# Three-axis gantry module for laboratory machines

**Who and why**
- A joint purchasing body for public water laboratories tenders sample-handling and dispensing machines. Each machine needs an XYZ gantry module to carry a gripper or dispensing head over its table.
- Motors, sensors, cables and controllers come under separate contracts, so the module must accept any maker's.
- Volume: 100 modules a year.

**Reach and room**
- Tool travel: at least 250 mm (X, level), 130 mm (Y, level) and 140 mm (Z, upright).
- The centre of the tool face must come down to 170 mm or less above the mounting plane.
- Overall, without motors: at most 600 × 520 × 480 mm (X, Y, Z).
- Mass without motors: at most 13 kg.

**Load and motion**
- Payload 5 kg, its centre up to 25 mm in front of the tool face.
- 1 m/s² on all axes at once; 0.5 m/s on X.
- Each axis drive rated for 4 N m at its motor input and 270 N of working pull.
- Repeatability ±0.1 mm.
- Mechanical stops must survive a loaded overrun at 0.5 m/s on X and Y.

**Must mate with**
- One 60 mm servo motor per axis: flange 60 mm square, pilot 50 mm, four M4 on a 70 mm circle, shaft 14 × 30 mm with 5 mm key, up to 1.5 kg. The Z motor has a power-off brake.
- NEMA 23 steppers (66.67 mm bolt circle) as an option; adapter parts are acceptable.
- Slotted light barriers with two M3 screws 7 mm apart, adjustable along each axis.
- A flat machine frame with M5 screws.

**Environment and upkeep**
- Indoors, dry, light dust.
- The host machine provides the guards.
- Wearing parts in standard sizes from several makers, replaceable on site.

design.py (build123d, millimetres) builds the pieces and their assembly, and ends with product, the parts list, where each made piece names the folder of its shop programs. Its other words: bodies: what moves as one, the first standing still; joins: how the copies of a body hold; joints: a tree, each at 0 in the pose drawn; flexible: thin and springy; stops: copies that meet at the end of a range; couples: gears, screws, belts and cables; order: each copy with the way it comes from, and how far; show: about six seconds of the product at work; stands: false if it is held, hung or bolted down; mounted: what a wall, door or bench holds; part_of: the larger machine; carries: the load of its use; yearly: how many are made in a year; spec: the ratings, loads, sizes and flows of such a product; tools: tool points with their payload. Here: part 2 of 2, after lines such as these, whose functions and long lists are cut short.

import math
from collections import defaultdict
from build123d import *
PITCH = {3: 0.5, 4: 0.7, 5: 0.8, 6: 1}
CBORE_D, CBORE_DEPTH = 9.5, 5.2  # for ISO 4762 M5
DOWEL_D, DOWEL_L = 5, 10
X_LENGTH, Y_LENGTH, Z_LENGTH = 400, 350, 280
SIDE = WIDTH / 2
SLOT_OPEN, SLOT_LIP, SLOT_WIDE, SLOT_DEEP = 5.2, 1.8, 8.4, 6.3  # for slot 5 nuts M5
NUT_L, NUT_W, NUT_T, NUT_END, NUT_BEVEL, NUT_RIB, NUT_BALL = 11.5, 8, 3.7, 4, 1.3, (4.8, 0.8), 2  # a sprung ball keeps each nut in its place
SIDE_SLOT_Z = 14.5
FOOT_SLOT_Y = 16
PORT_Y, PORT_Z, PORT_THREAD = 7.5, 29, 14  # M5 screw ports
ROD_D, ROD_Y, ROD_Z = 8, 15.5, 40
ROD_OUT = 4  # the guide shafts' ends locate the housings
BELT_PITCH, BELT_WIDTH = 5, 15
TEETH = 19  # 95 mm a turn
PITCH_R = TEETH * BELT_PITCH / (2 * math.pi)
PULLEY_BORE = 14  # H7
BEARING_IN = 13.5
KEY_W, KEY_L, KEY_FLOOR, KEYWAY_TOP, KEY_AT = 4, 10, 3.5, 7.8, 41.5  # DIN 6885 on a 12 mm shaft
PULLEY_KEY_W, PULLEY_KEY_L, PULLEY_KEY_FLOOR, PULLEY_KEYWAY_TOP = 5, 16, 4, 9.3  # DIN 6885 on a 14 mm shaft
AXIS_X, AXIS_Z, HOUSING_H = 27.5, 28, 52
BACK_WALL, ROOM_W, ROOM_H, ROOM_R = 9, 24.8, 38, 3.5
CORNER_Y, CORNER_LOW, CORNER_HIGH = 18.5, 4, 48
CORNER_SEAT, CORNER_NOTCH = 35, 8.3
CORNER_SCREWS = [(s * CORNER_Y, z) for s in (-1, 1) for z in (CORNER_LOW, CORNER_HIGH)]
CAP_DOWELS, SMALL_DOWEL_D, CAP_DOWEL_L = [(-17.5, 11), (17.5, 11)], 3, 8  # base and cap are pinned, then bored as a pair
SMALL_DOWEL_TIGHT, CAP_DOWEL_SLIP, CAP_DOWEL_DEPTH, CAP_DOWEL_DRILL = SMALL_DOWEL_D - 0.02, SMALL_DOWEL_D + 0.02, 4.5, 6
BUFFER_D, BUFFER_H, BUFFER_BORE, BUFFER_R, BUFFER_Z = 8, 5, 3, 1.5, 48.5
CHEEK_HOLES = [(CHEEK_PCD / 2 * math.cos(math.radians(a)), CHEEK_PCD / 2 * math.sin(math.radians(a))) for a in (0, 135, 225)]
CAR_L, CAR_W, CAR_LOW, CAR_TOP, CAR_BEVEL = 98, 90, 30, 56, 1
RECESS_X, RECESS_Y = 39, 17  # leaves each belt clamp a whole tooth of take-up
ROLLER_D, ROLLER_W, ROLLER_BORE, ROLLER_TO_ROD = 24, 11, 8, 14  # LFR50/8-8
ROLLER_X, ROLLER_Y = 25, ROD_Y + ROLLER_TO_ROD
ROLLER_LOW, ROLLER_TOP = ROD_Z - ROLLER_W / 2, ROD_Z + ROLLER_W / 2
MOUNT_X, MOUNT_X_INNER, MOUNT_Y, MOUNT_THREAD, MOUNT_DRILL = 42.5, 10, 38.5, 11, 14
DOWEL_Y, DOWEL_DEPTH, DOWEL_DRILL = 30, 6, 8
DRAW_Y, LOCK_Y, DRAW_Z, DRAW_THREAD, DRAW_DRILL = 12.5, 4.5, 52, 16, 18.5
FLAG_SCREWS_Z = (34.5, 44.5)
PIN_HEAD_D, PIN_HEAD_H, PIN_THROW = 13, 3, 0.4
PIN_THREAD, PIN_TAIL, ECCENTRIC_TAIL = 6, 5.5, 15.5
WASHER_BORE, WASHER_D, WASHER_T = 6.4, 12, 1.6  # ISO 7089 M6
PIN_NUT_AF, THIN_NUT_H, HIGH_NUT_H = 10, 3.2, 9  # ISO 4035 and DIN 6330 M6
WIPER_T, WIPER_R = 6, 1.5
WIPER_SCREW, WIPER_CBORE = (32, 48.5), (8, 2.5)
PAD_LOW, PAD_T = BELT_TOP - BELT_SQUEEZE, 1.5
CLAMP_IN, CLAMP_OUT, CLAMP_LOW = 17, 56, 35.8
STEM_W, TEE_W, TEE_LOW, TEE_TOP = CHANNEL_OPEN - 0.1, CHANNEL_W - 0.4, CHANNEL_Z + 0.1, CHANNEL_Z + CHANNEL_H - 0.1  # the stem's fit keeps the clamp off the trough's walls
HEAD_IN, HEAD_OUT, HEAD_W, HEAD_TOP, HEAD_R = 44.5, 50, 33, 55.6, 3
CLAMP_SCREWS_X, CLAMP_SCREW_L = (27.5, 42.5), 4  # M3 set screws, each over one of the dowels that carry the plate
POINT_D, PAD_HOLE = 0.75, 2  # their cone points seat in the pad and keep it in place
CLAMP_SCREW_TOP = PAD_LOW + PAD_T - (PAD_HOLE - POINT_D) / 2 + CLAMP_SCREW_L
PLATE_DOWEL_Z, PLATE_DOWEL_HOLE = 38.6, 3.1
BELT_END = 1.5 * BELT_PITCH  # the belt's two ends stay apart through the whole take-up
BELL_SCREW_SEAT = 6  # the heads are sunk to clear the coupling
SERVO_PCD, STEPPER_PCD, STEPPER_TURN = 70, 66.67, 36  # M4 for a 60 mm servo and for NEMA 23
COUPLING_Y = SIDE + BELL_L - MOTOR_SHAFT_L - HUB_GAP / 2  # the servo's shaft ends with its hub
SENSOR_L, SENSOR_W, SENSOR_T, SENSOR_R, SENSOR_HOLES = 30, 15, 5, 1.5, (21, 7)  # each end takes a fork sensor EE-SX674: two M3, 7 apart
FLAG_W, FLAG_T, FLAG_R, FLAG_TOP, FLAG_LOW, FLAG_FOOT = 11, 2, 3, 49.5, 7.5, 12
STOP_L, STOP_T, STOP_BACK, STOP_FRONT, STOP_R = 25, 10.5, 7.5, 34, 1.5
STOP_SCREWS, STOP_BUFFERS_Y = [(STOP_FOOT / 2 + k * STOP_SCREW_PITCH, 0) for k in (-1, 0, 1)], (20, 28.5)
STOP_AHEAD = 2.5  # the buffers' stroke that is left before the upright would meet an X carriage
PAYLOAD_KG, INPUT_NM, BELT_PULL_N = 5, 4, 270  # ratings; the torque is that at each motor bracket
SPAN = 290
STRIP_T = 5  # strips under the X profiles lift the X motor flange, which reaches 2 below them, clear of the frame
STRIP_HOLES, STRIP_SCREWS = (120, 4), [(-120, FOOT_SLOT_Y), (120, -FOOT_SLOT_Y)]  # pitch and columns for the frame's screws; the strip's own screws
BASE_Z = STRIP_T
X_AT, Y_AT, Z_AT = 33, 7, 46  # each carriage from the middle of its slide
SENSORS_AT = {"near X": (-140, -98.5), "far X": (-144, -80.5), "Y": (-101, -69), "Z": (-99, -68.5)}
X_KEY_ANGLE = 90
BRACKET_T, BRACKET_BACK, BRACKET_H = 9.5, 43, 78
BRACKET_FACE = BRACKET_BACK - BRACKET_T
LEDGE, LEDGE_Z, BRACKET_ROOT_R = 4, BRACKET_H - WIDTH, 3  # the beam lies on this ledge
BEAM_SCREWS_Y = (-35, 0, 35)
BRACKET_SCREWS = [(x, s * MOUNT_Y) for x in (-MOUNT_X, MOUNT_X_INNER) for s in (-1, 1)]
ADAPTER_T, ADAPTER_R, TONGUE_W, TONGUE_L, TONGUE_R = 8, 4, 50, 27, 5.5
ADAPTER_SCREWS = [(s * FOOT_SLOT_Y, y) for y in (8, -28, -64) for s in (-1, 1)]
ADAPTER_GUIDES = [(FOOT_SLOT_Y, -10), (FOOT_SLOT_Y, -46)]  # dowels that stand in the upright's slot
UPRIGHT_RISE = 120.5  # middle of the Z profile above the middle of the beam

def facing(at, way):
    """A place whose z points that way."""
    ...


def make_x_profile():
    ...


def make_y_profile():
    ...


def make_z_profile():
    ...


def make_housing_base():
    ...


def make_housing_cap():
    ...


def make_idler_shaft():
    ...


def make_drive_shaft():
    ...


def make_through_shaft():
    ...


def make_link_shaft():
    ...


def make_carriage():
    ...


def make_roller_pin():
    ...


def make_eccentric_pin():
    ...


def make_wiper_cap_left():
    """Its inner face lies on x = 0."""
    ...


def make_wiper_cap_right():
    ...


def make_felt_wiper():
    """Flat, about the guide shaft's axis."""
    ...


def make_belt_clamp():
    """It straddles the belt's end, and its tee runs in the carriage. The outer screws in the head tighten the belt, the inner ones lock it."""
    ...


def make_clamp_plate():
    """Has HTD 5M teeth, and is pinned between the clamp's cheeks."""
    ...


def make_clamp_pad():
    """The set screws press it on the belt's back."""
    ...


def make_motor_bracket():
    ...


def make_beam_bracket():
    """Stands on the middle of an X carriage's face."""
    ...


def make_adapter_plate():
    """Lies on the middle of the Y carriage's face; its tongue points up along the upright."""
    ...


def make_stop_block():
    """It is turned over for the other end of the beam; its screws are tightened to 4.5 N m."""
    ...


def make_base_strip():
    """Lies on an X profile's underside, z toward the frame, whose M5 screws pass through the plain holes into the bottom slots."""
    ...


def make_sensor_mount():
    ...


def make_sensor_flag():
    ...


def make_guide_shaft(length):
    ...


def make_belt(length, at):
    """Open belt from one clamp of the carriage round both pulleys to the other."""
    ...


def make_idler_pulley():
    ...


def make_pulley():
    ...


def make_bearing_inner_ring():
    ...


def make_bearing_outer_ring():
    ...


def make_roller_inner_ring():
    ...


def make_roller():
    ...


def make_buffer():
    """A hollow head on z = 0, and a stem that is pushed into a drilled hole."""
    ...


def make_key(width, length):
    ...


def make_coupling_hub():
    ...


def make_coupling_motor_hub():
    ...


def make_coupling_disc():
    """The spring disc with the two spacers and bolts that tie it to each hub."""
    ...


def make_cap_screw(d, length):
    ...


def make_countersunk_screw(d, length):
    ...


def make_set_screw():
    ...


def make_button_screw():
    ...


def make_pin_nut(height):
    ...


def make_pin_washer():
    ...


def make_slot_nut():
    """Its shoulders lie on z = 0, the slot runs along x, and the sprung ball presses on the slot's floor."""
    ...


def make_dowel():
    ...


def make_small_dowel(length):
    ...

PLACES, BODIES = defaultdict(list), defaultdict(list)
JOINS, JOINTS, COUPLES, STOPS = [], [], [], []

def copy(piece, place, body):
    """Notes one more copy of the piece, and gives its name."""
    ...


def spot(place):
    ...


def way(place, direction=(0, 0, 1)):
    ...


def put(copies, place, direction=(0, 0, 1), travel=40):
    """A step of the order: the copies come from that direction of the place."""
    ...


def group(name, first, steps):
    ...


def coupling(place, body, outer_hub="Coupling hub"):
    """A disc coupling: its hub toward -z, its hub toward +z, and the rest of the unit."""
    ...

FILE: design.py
class Slide:
    """One belt slide: its profile belongs to the body `on`, its carriage to `moves`."""

    def __init__(self, name, axis, place, length, at, on, moves, stubs, key_angle):
        self.name, self.axis, self.place, self.length, self.at, self.on, self.moves = name, axis, place, length, at, on, moves
        self.car = place * Pos(at, 0, 0)
        self.face = self.car * Pos(0, 0, CAR_TOP)
        self.ends = {1: place * Pos(length / 2, 0, 0), -1: place * Rot(0, 0, 180) * Pos(length / 2, 0, 0)}
        self.profile = copy(f"{axis} profile", place, on)
        self.rods = {s: copy(f"{axis} guide shaft", place * facing((0, s * ROD_Y, ROD_Z), (1, 0, 0)), on) for s in (-1, 1)}
        self.belt = copy(f"{axis} belt", place, on)
        JOINS.extend([guide, self.profile, "crimp"] for guide in self.rods.values())  # slid into the open seats, whose lips are then rolled shut
        self.steps = [put(list(self.rods.values()), place, (1, 0, 0), length + 20)]
        self.wiper_caps, self.buffers, self.pulleys = {}, {}, {}
        self.fit_carriage()
        for e in (-1, 1):
            self.fit_housing_base(e)
        self.fit_pulley(-1, f"{name} idler", (), 0)
        self.fit_pulley(1, f"{axis} drive", stubs, key_angle)
        self.steps.append({"put": [self.belt], "in_place": "threaded"})
        for fit in (self.fit_belt_clamp, self.fit_housing_cap, self.tighten_belt):
            for e in (-1, 1):
                fit(e)

    def fit_carriage(self):
        car, body, steps = self.car, self.moves, []
        self.carriage = copy("Carriage", car, body)
        for k, (e, s) in enumerate((e, s) for e in (-1, 1) for s in (-1, 1)):
            wheel = f"{self.name} roller {k + 1}"
            axle = car * Pos(e * ROLLER_X, s * ROLLER_Y, 0)
            seat = axle * Pos(-PIN_THROW * (s > 0), 0, ROLLER_LOW)
            inner, outer = copy("Roller inner ring", seat, body), copy("Roller", seat, wheel)
            pin, nut = ("Eccentric pin", "Eccentric nut") if s > 0 else ("Roller pin", "Pin nut")
            pin, under = copy(pin, seat, body), seat * Rot(180, 0, 0)
            steps += [put(pin, car), put([inner, outer], under), put(copy("Pin washer", under, body), under),
                      put(copy(nut, under * Pos(0, 0, WASHER_T), body), under)]
            if s < 0:
                JOINS.append([pin, self.carriage, "press"])
            JOINTS.append({"name": wheel, "type": "hinge", "on": body, "moves": wheel, "at": spot(seat * Pos(0, 0, ROLLER_W / 2)), "axis": way(car)})
            COUPLES.append({"follows": wheel, "drive": self.axis, "between": [outer, self.rods[s]], "friction": True})
            end = car * Rot(0, 0, 90 - 90 * e) * Pos(CAR_L / 2, 0, 0)
            felt = end * Plane(origin=(0, s * ROD_Y, ROD_Z), x_dir=(0, s, 0), z_dir=(1, 0, 0)).location
            cap = self.wiper_caps[e, e * s] = copy("Wiper cap left" if s > 0 else "Wiper cap right", end, body)
            screw_seat = end * facing((WIPER_T - WIPER_CBORE[1], s * WIPER_SCREW[0], WIPER_SCREW[1]), (1, 0, 0))
            steps += [put(part, screw_seat) for part in (copy("Felt wiper", felt, body), cap, copy("Wiper screw", screw_seat, body))]
        self.steps += [group(f"{self.name} carriage", self.carriage, steps), put(f"@{self.name} carriage", car, (1, 0, 0), self.length)]

    def fit_belt_clamp(self, e):
        """The belt's end is clamped between pad and plate; the clamp is then laid in the trough and slid into the carriage."""
        end, (body, pulley) = self.car * Rot(0, 0, 90 - 90 * e), self.pulleys[e]
        plate, clamp = copy("Clamp plate", end, self.moves), copy("Belt clamp", end, self.moves)
        pad = copy("Clamp pad", end * Pos(0, 0, PAD_LOW), self.moves)
        dowels = [copy("Plate dowel", end * facing((x, -STEM_W / 2, PLATE_DOWEL_Z), (0, 1, 0)), self.moves) for x in CLAMP_SCREWS_X]
        screws = [copy("Set screw", end * Pos(x, 0, CLAMP_SCREW_TOP), self.moves) for x in CLAMP_SCREWS_X]
        JOINS.extend([dowel, plate, "press"] for dowel in dowels)
        name = f"{self.name} {'drive' if e > 0 else 'idler'} belt end"
        self.steps += [group(name, clamp, [put(pad, end, (0, 0, -1)), put(plate, end, (0, 0, -1)), put(dowels, end, (0, -1, 0)), put(screws, end)]),
                       {"put": ["@" + name], "path": [way(end, (RECESS_X - CLAMP_IN + 2, 0, 0)), way(end, (0, 0, 30))]}]
        COUPLES.append({"follows": body, "drive": self.axis, "ratio": 360 / (TEETH * BELT_PITCH), "between": [pulley, plate], "belt": self.belt})

    def tighten_belt(self, e):
        end, body = self.car * Rot(0, 0, 90 - 90 * e), self.moves
        for piece, x, y in (("Screw M4x20", HEAD_OUT, DRAW_Y), ("Screw M4x12", RECESS_X + 12, LOCK_Y)):
            self.steps.append(put([copy(piece, end * facing((x, s * y, DRAW_Z), (1, 0, 0)), body) for s in (-1, 1)], end, (1, 0, 0), 25))

    def fit_housing_base(self, e):
        end = self.ends[e]
        screws = [copy("Screw M5x16", end * facing((BACK_WALL - CBORE_DEPTH, s * PORT_Y, PORT_Z), (1, 0, 0)), self.on) for s in (-1, 1)]
        base = copy("Housing base", end, self.on)
        dowels = [copy("Cap dowel", end * facing((AXIS_X - CAP_DOWEL_DEPTH, y, z), (1, 0, 0)), self.on) for y, z in CAP_DOWELS]
        buffers = {e * s: copy("Buffer", end * facing((0, s * CORNER_Y, BUFFER_Z), (-1, 0, 0)), self.on) for s in (-1, 1)}
        JOINS.extend([part, base, "press"] for part in (*dowels, *buffers.values()))
        name = f"{self.name} {'drive' if e > 0 else 'idler'} housing"
        self.steps += [group(name, base, [put(dowels, end, (1, 0, 0)), put(list(buffers.values()), end, (-1, 0, 0))]),
                       put("@" + name, end, (1, 0, 0)), put(screws, end, (1, 0, 0), 50)]
        self.buffers[e] = buffers[1], e * (self.length / 2 - BUFFER_H)

    def fit_pulley(self, e, body, stubs, key_angle):
        """The pulley's z points to the motor side; it is turned by whole teeth to bring its key near key_angle."""
        tooth = 360 / TEETH
        meshed = 90 + math.degrees((e * (self.length / 2 + AXIS_X) - self.at) / PITCH_R)
        turn = meshed + tooth * round((key_angle - meshed) / tooth)
        hub = self.place * facing((e * (self.length / 2 + AXIS_X), 0, AXIS_Z), (0, -1, 0)) * Rot(0, 0, turn)
        keyway = Rot(0, 90, 0)
        shaft = copy(("Idler shaft", "Drive shaft", "Through shaft")[len(stubs)], hub, body)
        pulley, steps = copy("Pulley" if stubs else "Idler pulley", hub, body), []
        if stubs:
            key = copy("Pulley key", hub * Pos(PULLEY_KEY_FLOOR, 0, 0) * keyway, body)
            steps.append(put(key, hub * keyway))
            JOINS.append([key, shaft, "press"])
        steps.append(put(pulley, hub, (0, 0, -1), 70))
        JOINS.append([pulley, shaft, "press"])
        for side in (hub, hub * Rot(180, 0, 0)):
            seat = side * Pos(0, 0, BEARING_IN)
            inner, outer = copy("Bearing inner ring", seat, body), copy("Bearing outer ring", seat, self.on)
            steps.append(put([inner, outer], side, travel=60))
            JOINS.append([inner, shaft, "press"])
        for s in stubs:
            key = copy("Shaft key", hub * Pos(KEY_FLOOR, 0, s * KEY_AT) * keyway, body)
            steps.append(put(key, hub * keyway))
            JOINS.append([key, shaft, "press"])
        name = f"{self.name} {'drive' if e > 0 else 'idler'} pulley"
        self.steps += [group(name, shaft, steps), put("@" + name, self.ends[e], (1, 0, 0))]
        if body not in [joint["name"] for joint in JOINTS]:
            JOINTS.append({"name": body, "type": "hinge", "on": self.on, "moves": body, "at": spot(hub), "axis": way(hub, (0, 0, -1))})
        self.shaft, self.hub, self.pulleys[e] = shaft, hub, (body, pulley)

    def fit_housing_cap(self, e):
        end, body = self.ends[e], self.on
        screws = [copy("Screw M4x16", end * facing((CORNER_SEAT, y, z), (1, 0, 0)), body) for y, z in CORNER_SCREWS]
        self.steps += [put(copy("Housing cap", end, body), end, (1, 0, 0)), put(screws, end, (1, 0, 0), 60)]

    def fit_motor_bracket(self):
        cheek = self.ends[1] * facing((AXIS_X, -SIDE, AXIS_Z), (0, -1, 0))
        screws = [copy("Screw M4x16", cheek * Pos(u, v, BELL_SCREW_SEAT), self.on) for u, v in CHEEK_HOLES]
        self.steps += [put(copy("Motor bracket", cheek, self.on), cheek), put(screws, cheek, travel=70)]
        unit = coupling(self.hub * Pos(0, 0, COUPLING_Y), f"{self.axis} drive", "Coupling motor hub")
        JOINS.append([unit[0], self.shaft, "clamp"])
        self.steps.append(put(unit, cheek, travel=60))

    def fit_flag(self):
        screws = [copy("Screw M3x8", self.car * facing((0, -CAR_W / 2 - FLAG_T, z), (0, -1, 0)), self.moves) for z in FLAG_SCREWS_Z]
        self.steps += [put(copy("Sensor flag", self.car, self.moves), self.car, (0, -1, 0)), put(screws, self.car, (0, -1, 0))]

    def fit_slot_nuts(self, seats):
        """Nuts under these places on the profile's faces; each stays where it is pushed to, by its sprung ball."""
        along = way(self.place, (-1, 0, 0))
        nuts = [copy("Slot nut", Plane(spot(seat), along, way(seat)).location * Pos(0, 0, -SLOT_LIP), self.on) for seat in seats]
        self.steps.insert(1, put(nuts, self.place, (-1, 0, 0), self.length))

    def fit_sensor_mounts(self, *screws):
        seats = [self.place * facing((x, -SIDE, SIDE_SLOT_Z), (0, -1, 0)) for x in SENSORS_AT[self.name]]
        self.fit_slot_nuts(seats)
        for seat, piece in zip(seats, screws):
            self.steps += [put(copy("Sensor mount", seat, self.on), seat), put(copy(piece, seat * Pos(0, 0, SENSOR_T), self.on), seat)]

    def fit_base_strip(self):
        under = self.place * facing((0, 0, 0), (0, 0, -1))
        seats = [under * Pos(x, y, 0) for x, y in STRIP_SCREWS]
        self.fit_slot_nuts(seats)
        self.steps += [put(copy("Base strip", under, self.on), under),
                       put([copy("Mount screw", seat * Pos(0, 0, STRIP_T), self.on) for seat in seats], under)]

    def fit_dowels(self):
        dowels = [copy("Dowel", self.face * Pos(0, s * DOWEL_Y, -DOWEL_DEPTH), self.moves) for s in (-1, 1)]
        JOINS.extend([dowel, self.carriage, "press"] for dowel in dowels)
        self.steps.append(put(dowels, self.face))

    def fit_stop_block(self, e, at):
        """Ends the travel toward e with the carriage at that place on the slide."""
        reach = at + e * (CAR_L / 2 + WIPER_T)
        seat = self.place * Plane((reach + e * (BUFFER_H + STOP_L / 2), SIDE, SIDE_SLOT_Z), (-1, 0, 0), (0, 1, 0)).location
        block = copy("Stop block", seat if e > 0 else seat * Pos(0, 0, STOP_T) * Rot(0, 180, 0), self.on)
        buffers = [copy("Buffer", seat * facing((e * STOP_L / 2, y, STOP_T / 2), (e, 0, 0)), self.on) for y in STOP_BUFFERS_Y]
        JOINS.extend([buffer, block, "press"] for buffer in buffers)
        self.fit_slot_nuts([seat * Pos(e * x, y, 0) for x, y in STOP_SCREWS])
        screws = [copy("Screw M5x16", seat * Pos(e * x, y, STOP_T), self.on) for x, y in STOP_SCREWS]
        name = f"{self.name} {'drive' if e > 0 else 'idler'} stop"
        self.steps += [group(name, block, [put(buffers, seat, (e, 0, 0))]), put("@" + name, seat), put(screws, seat)]
        self.buffers[e] = buffers[0], reach

    def travel(self):
        """From stop to stop: the wiper caps meet the buffers."""
        ends = {e: reach - e * (CAR_L / 2 + WIPER_T) - self.at for e, (_, reach) in self.buffers.items()}
        STOPS.extend({"joint": self.axis, "at": at, "between": [self.wiper_caps[e, 1], self.buffers[e][0]]} for e, at in ends.items())
        return [ends[-1], ends[1]]

    def built(self):
        return group(f"{self.name} slide", self.profile, self.steps)


BEAM_MID = (X_AT + BRACKET_FACE, (Y_LENGTH - CAR_W) / 2, BASE_Z + CAR_TOP + LEDGE_Z + SIDE)
UPRIGHT_MID = (BEAM_MID[0] - CAR_TOP - ADAPTER_T, BEAM_MID[1] + Y_AT, BEAM_MID[2] + UPRIGHT_RISE)

near = Slide("near X", "X", Pos(0, 0, BASE_Z), X_LENGTH, X_AT, "base", "bridge", (-1, 1), X_KEY_ANGLE)
far = Slide("far X", "X", Pos(0, SPAN, BASE_Z), X_LENGTH, X_AT, "base", "bridge", (1,), X_KEY_ANGLE)
beam = Slide("Y", "Y", Plane(BEAM_MID, (0, 1, 0), (-1, 0, 0)).location, Y_LENGTH, Y_AT, "bridge", "upright", (1,), 0)
upright = Slide("Z", "Z", Plane(UPRIGHT_MID, (0, 0, 1), (-1, 0, 0)).location, Z_LENGTH, Z_AT, "upright", "tool carriage", (1,), 0)

for slide in (near, beam, upright):
    slide.fit_motor_bracket()
    slide.fit_flag()
near.fit_sensor_mounts("Black mount screw", "Black mount screw")
far.fit_sensor_mounts("Black mount screw", "Mount screw")
beam.fit_sensor_mounts("Black mount screw", "Black mount screw")
upright.fit_sensor_mounts("Mount screw", "Mount screw")
for slide in (near, far, beam):
    slide.fit_dowels()
for slide in (near, far):
    slide.fit_base_strip()

# The link shaft keeps both X pulleys in step
near_coupling = coupling(near.hub * Rot(180, 0, 0) * Pos(0, 0, COUPLING_Y), "X drive")
far_coupling = coupling(far.hub * Pos(0, 0, COUPLING_Y), "X drive")
link = copy("Link shaft", far.hub * Pos(0, 0, SPAN / 2), "X drive")
for unit, slide in ((near_coupling, near), (far_coupling, far)):
    JOINS += [[unit[0], slide.shaft, "clamp"], [unit[1], link, "clamp"]]

# The beam is pushed over the brackets' ledges onto a dowel, and is screwed from behind
bracket_steps, beam_screws = [], []
beam_dowel = copy("Dowel", near.face * facing((BRACKET_FACE + DOWEL_DEPTH, 0, LEDGE_Z + SIDE), (-1, 0, 0)), "bridge")
for slide, columns in ((near, BEAM_SCREWS_Y[::2]), (far, BEAM_SCREWS_Y[:2])):
    bracket = copy("Beam bracket", slide.face, "bridge")
    if slide is near:
        JOINS.append([beam_dowel, bracket, "press"])
        bracket_steps.append(group("near bracket", bracket, [put(beam_dowel, near.face, (1, 0, 0))]))
    bracket_steps += [put("@near bracket" if slide is near else bracket, slide.face),
                      put([copy("Screw M5x12", slide.face * Pos(x, y, BRACKET_T - CBORE_DEPTH), "bridge") for x, y in BRACKET_SCREWS], slide.face)]
    seats = [slide.face * facing((BRACKET_FACE, y, LEDGE_Z + SIDE + s * FOOT_SLOT_Y), (1, 0, 0)) for y in columns for s in (-1, 1)]
    beam.fit_slot_nuts(seats)
    beam_screws += [copy("Screw M5x10", seat * Pos(0, 0, BRACKET_T - CBORE_DEPTH), "bridge") for seat in seats]

# The adapter is screwed to the upright first, then to the Y carriage
adapter = copy("Adapter plate", beam.face, "upright")
guides = [copy("Dowel", beam.face * Pos(x, y, ADAPTER_T - DOWEL_DEPTH), "upright") for x, y in ADAPTER_GUIDES]
JOINS += [[dowel, adapter, "press"] for dowel in guides]
seats = [beam.face * facing((x, y, ADAPTER_T), (0, 0, -1)) for x, y in ADAPTER_SCREWS]
upright.fit_slot_nuts(seats)
upright.steps += [group("adapter", adapter, [put(guides, beam.face)]), put("@adapter", seats[0]),
                  put([copy("Screw M5x8", seat * Pos(0, 0, ADAPTER_T - CBORE_DEPTH), "upright") for seat in seats], seats[0])]
adapter_screws = [copy("Screw M5x12", beam.face * Pos(e * MOUNT_X, s * MOUNT_Y, ADAPTER_T - CBORE_DEPTH), "upright") for e in (-1, 1) for s in (-1, 1)]

# The upright's idler housing hangs between the X carriages; two stop blocks end the Y travel short of them
Y_MARGIN = CAR_W / 2 + SIDE + STOP_AHEAD
for e, y in ((-1, Y_MARGIN), (1, SPAN - Y_MARGIN)):
    beam.fit_stop_block(e, y - BEAM_MID[1])
AXES = [{"name": slide.axis, "type": "slide", "on": slide.on, "moves": slide.moves, "at": spot(slide.car * Pos(0, 0, ROD_Z)),
         "axis": way(slide.place, (1, 0, 0)), "range": slide.travel()} for slide in (near, beam, upright)]
# Z has no brake of its own: a payload runs it down, so the user's motor needs a brake that closes without power
AXES[2]["holds_by"] = "load"

ORDER = [near.built(), {"put": ["@near X slide"]},
         *[put(copies, near.place, (0, 1, 0)) for copies in (near_coupling, link, far_coupling)],
         far.built(), put("@far X slide", near.place, (0, 1, 0)), *bracket_steps,
         beam.built(), {"put": ["@Y slide"], "path": [[-DOWEL_L, 0, 0], [0, 0, 100]]}, put(beam_screws, near.place, (1, 0, 0)),
         upright.built(), put("@Z slide", beam.face), put(adapter_screws, beam.face)]

if __name__ == "__main__":
    def placed(piece, shape):
        return [place * shape for place in PLACES[piece]]

    assembly = Compound(children=[
        *placed("X profile", make_x_profile()),  # X profile
        *placed("Y profile", make_y_profile()),  # Y profile
        *placed("Z profile", make_z_profile()),  # Z profile
        *placed("Housing base", make_housing_base()),  # Housing base
        *placed("Housing cap", make_housing_cap()),  # Housing cap
        *placed("Idler shaft", make_idler_shaft()),  # Idler shaft
        *placed("Drive shaft", make_drive_shaft()),  # Drive shaft
        *placed("Through shaft", make_through_shaft()),  # Through shaft
        *placed("Link shaft", make_link_shaft()),  # Link shaft
        *placed("Carriage", make_carriage()),  # Carriage
        *placed("Roller pin", make_roller_pin()),  # Roller pin
        *placed("Eccentric pin", make_eccentric_pin()),  # Eccentric pin
        *placed("Wiper cap left", make_wiper_cap_left()),  # Wiper cap left
        *placed("Wiper cap right", make_wiper_cap_right()),  # Wiper cap right
        *placed("Felt wiper", make_felt_wiper()),  # Felt wiper
        *placed("Belt clamp", make_belt_clamp()),  # Belt clamp
        *placed("Clamp plate", make_clamp_plate()),  # Clamp plate
        *placed("Clamp pad", make_clamp_pad()),  # Clamp pad
        *placed("Motor bracket", make_motor_bracket()),  # Motor bracket
        *placed("Beam bracket", make_beam_bracket()),  # Beam bracket
        *placed("Adapter plate", make_adapter_plate()),  # Adapter plate
        *placed("Stop block", make_stop_block()),  # Stop block
        *placed("Base strip", make_base_strip()),  # Base strip
        *placed("Sensor mount", make_sensor_mount()),  # Sensor mount
        *placed("Sensor flag", make_sensor_flag()),  # Sensor flag
        *placed("X guide shaft", make_guide_shaft(X_LENGTH)),  # X guide shaft
        *placed("Y guide shaft", make_guide_shaft(Y_LENGTH)),  # Y guide shaft
        *placed("Z guide shaft", make_guide_shaft(Z_LENGTH)),  # Z guide shaft
        *placed("X belt", make_belt(X_LENGTH, X_AT)),  # X belt
        *placed("Y belt", make_belt(Y_LENGTH, Y_AT)),  # Y belt
        *placed("Z belt", make_belt(Z_LENGTH, Z_AT)),  # Z belt
        *placed("Pulley", make_pulley()),  # Pulley
        *placed("Idler pulley", make_idler_pulley()),  # Idler pulley
        *placed("Bearing inner ring", make_bearing_inner_ring()),  # Bearing inner ring
        *placed("Bearing outer ring", make_bearing_outer_ring()),  # Bearing outer ring
        *placed("Roller inner ring", make_roller_inner_ring()),  # Roller inner ring
        *placed("Roller", make_roller()),  # Roller
        *placed("Pulley key", make_key(PULLEY_KEY_W, PULLEY_KEY_L)),  # Pulley key
        *placed("Shaft key", make_key(KEY_W, KEY_L)),  # Shaft key
        *placed("Coupling hub", make_coupling_hub()),  # Coupling hub
        *placed("Coupling motor hub", make_coupling_motor_hub()),  # Coupling motor hub
        *placed("Coupling disc", make_coupling_disc()),  # Coupling disc
        *placed("Coupling screw", make_cap_screw(4, 12)),  # Coupling screw
        *placed("Screw M3x8", make_cap_screw(3, 8)),  # Screw M3x8
        *placed("Screw M4x12", make_cap_screw(4, 12)),  # Screw M4x12
        *placed("Screw M4x16", make_cap_screw(4, 16)),  # Screw M4x16
        *placed("Screw M4x20", make_cap_screw(4, 20)),  # Screw M4x20
        *placed("Screw M5x8", make_cap_screw(5, 8)),  # Screw M5x8
        *placed("Screw M5x10", make_cap_screw(5, 10)),  # Screw M5x10
        *placed("Screw M5x12", make_cap_screw(5, 12)),  # Screw M5x12
        *placed("Screw M5x16", make_cap_screw(5, 16)),  # Screw M5x16
        *placed("Set screw", make_set_screw()),  # Set screw
        *placed("Mount screw", make_countersunk_screw(5, 10)),  # Mount screw
        *placed("Black mount screw", make_countersunk_screw(5, 10)),  # Black mount screw
        *placed("Wiper screw", make_button_screw()),  # Wiper screw
        *placed("Pin washer", make_pin_washer()),  # Pin washer
        *placed("Pin nut", make_pin_nut(THIN_NUT_H)),  # Pin nut
        *placed("Eccentric nut", make_pin_nut(HIGH_NUT_H)),  # Eccentric nut
        *placed("Slot nut", make_slot_nut()),  # Slot nut
        *placed("Dowel", make_dowel()),  # Dowel
        *placed("Cap dowel", make_small_dowel(CAP_DOWEL_L)),  # Cap dowel
        *placed("Plate dowel", make_small_dowel(STEM_W)),  # Plate dowel
        *placed("Buffer", make_buffer()),  # Buffer
    ])


def made(names, material, finish, **more):
    return {name: {"folder": name.lower().replace(" ", "_"), "material": material, "finish": finish, **more} for name in names}


COUPLING = "single disc clamp coupling 31 x 34, keyed bores 12 and 12 (link) or 12 and 14 (motor), 6 N m"
TRACK_ROLLER = "track roller bearing LFR50/8-8 ZZ, 8 x 24 x 11, gothic groove"
TIMING_PULLEY = f"timing pulley HTD 5M, {TEETH} teeth, {BELT_WIDTH} mm belt, two flanges, no hub, bore {PULLEY_BORE} H7"

product = {
    "name": "XYZ three-axis belt gantry module",
    "yearly": 100,
    "pieces": {
        **made(["X profile", "Y profile", "Z profile"], "aluminium 6063-T6", "#cfc5b2 anodised aluminium", set=True),
        **made(["Housing base", "Housing cap", "Carriage", "Wiper cap left", "Wiper cap right",
                "Belt clamp", "Clamp plate", "Motor bracket", "Beam bracket", "Adapter plate", "Stop block", "Base strip", "Sensor mount"], "aluminium 6061-T6", "black anodised"),
        **made(["Sensor flag", "Clamp pad"], "structural steel S355", "blackened steel"),
        **made(["Idler shaft", "Drive shaft", "Through shaft"], "steel C45", "steel"),
        **made(["Link shaft"], "stainless steel 304", "polished stainless steel"),
        **made(["Roller pin", "Eccentric pin"], "alloy steel 42CrMo4", "blackened steel"),
        **made(["Felt wiper"], "felt", "grey felt"),
        **{f"{axis} guide shaft": {"bought": f"hardened chromed linear shaft 8 h6 x {length + 2 * ROD_OUT}", "material": "hardened shaft steel", "finish": "chrome"}
           for axis, length in zip("XYZ", (X_LENGTH, Y_LENGTH, Z_LENGTH))},
        **{f"{axis} belt": {"bought": f"timing belt round-tooth 5 mm, 15 wide, open, {2 * (length + 2 * AXIS_X - BELT_END) + TEETH * BELT_PITCH:.0f} long",
                            "material": "rubber", "finish": "black rubber", "flexible": True}
           for axis, length in zip("XYZ", (X_LENGTH, Y_LENGTH, Z_LENGTH))},
        "Pulley": {"bought": TIMING_PULLEY + ", keyway", "material": "aluminium 6061-T6", "finish": "aluminium"},
        "Idler pulley": {"bought": TIMING_PULLEY, "material": "aluminium 6061-T6", "finish": "aluminium"},
        "Buffer": {"bought": "push-in stem bumper 8 x 5 for a 4 mm hole, polyurethane 90 Shore A", "material": "TPU", "finish": "#c3cde0 plastic"},
        "Bearing inner ring": {"bought": "BEARING 6901"},
        "Bearing outer ring": {"bought": "BEARING 6901", "finish": "blackened steel"},
        "Roller inner ring": {"bought": TRACK_ROLLER, "material": "bearing steel 100Cr6", "finish": "steel"},
        "Roller": {"bought": TRACK_ROLLER, "material": "bearing steel 100Cr6", "finish": "steel"},
        "Pulley key": {"bought": "parallel key DIN6885 A 5 x 5 x 16, steel C45", "material": "steel C45", "finish": "steel"},
        "Shaft key": {"bought": "parallel key DIN6885 A 4 x 4 x 10, steel C45", "material": "steel C45", "finish": "steel"},
        "Coupling hub": {"bought": COUPLING, "material": "aluminium 6061-T6", "finish": "aluminium"},
        "Coupling motor hub": {"bought": COUPLING, "material": "aluminium 6061-T6", "finish": "aluminium"},
        "Coupling disc": {"bought": COUPLING, "material": "stainless spring steel 301", "finish": "stainless steel"},
        "Coupling screw": {"bought": COUPLING, "material": "alloy steel 42CrMo4", "finish": "blackened steel"},
        **{name: {"bought": "ISO4762 " + name.split()[1], "finish": "stainless steel"} for name in PLACES if name.startswith("Screw")},
        "Set screw": {"bought": "cone point set screw DIN 914 M3 x 4, 45H", "material": "alloy steel 42CrMo4", "finish": "blackened steel",
                      "threads": [{"male": True, "d": 3, "pitch": PITCH[3], "from": [0, 0, 0], "to": [0, 0, (3 - POINT_D) / 2 - CLAMP_SCREW_L]}]},
        "Mount screw": {"bought": "ISO10642 M5x10", "finish": "stainless steel"},
        "Black mount screw": {"bought": "ISO10642 M5x10", "finish": "blackened steel"},
        "Wiper screw": {"bought": "ISO7380 M4x10", "finish": "stainless steel"},
        "Pin washer": {"bought": "ISO7089 M6", "finish": "zinc steel"},
        "Pin nut": {"bought": "ISO4035 M6", "finish": "zinc steel"},
        "Eccentric nut": {"bought": "high hexagon nut DIN 6330 M6, class 10", "material": "steel C45", "finish": "blackened steel",
                          "threads": [{"male": False, "d": PIN_THREAD, "pitch": PITCH[PIN_THREAD], "from": [0, 0, 0], "to": [0, 0, HIGH_NUT_H]}]},
        "Slot nut": {"bought": "T-slot nut for profile, slot 5, M5, drop-in with ball, steel", "material": "mild steel S235", "finish": "zinc steel",
                     "threads": [{"male": False, "d": 5, "pitch": PITCH[5], "from": [0, 0, NUT_RIB[1]], "to": [0, 0, -NUT_T]}]},
        "Dowel": {"bought": "ISO2338 5x10"},
        "Cap dowel": {"bought": "ISO2338 3x8"},
        "Plate dowel": {"bought": "ISO2338 3x18"},
    },
    "bodies": dict(BODIES),
    "joins": JOINS,  # screws and nuts go in with medium threadlocker, which is not listed
    "joints": AXES + JOINTS,
    "stops": STOPS,
    "couples": COUPLES,
    # Sold as bare axes: motors, sensors, cables and controller are the user's, so there are no drives and no supply.
    "tools": [{"on": upright.carriage, "at": spot(upright.face), "payload_kg": PAYLOAD_KG}],
    "order": ORDER,
    "show": [
        {"move": {"X": -160, "Y": -60}, "seconds": 1.2},
        {"move": {"Z": -120}, "seconds": 0.7},
        {"move": {"Z": 20}, "seconds": 0.7},
        {"move": {"X": 95, "Y": 75}, "seconds": 1.5},
        {"move": {"Z": -120}, "seconds": 0.7},
        {"move": {"Z": 0}, "seconds": 0.7},
        {"move": {"X": 0, "Y": 0}, "seconds": 0.9},
    ],
    "stands": False,
    "part_of": "handling or dispensing machine",  # which guards the open belts and the link shaft
    "mounted": [near.profile, far.profile],  # bolted to the user's frame by their bottom slots, through the base strips
    "carries": [{"on": [upright.carriage], "newtons": 10 * PAYLOAD_KG}],
    "spec": {"grams": 11500,
             "loads": [*[{"joint": f"{axis} drive", "newton_metres": INPUT_NM} for axis in "XYZ"],
                       *[{"joint": axis, "newtons": BELT_PULL_N} for axis in "XYZ"]],
             "mates": [[f"Motor bracket-{k}", f"PCD {SERVO_PCD}"] for k in (1, 2, 3)]},
}
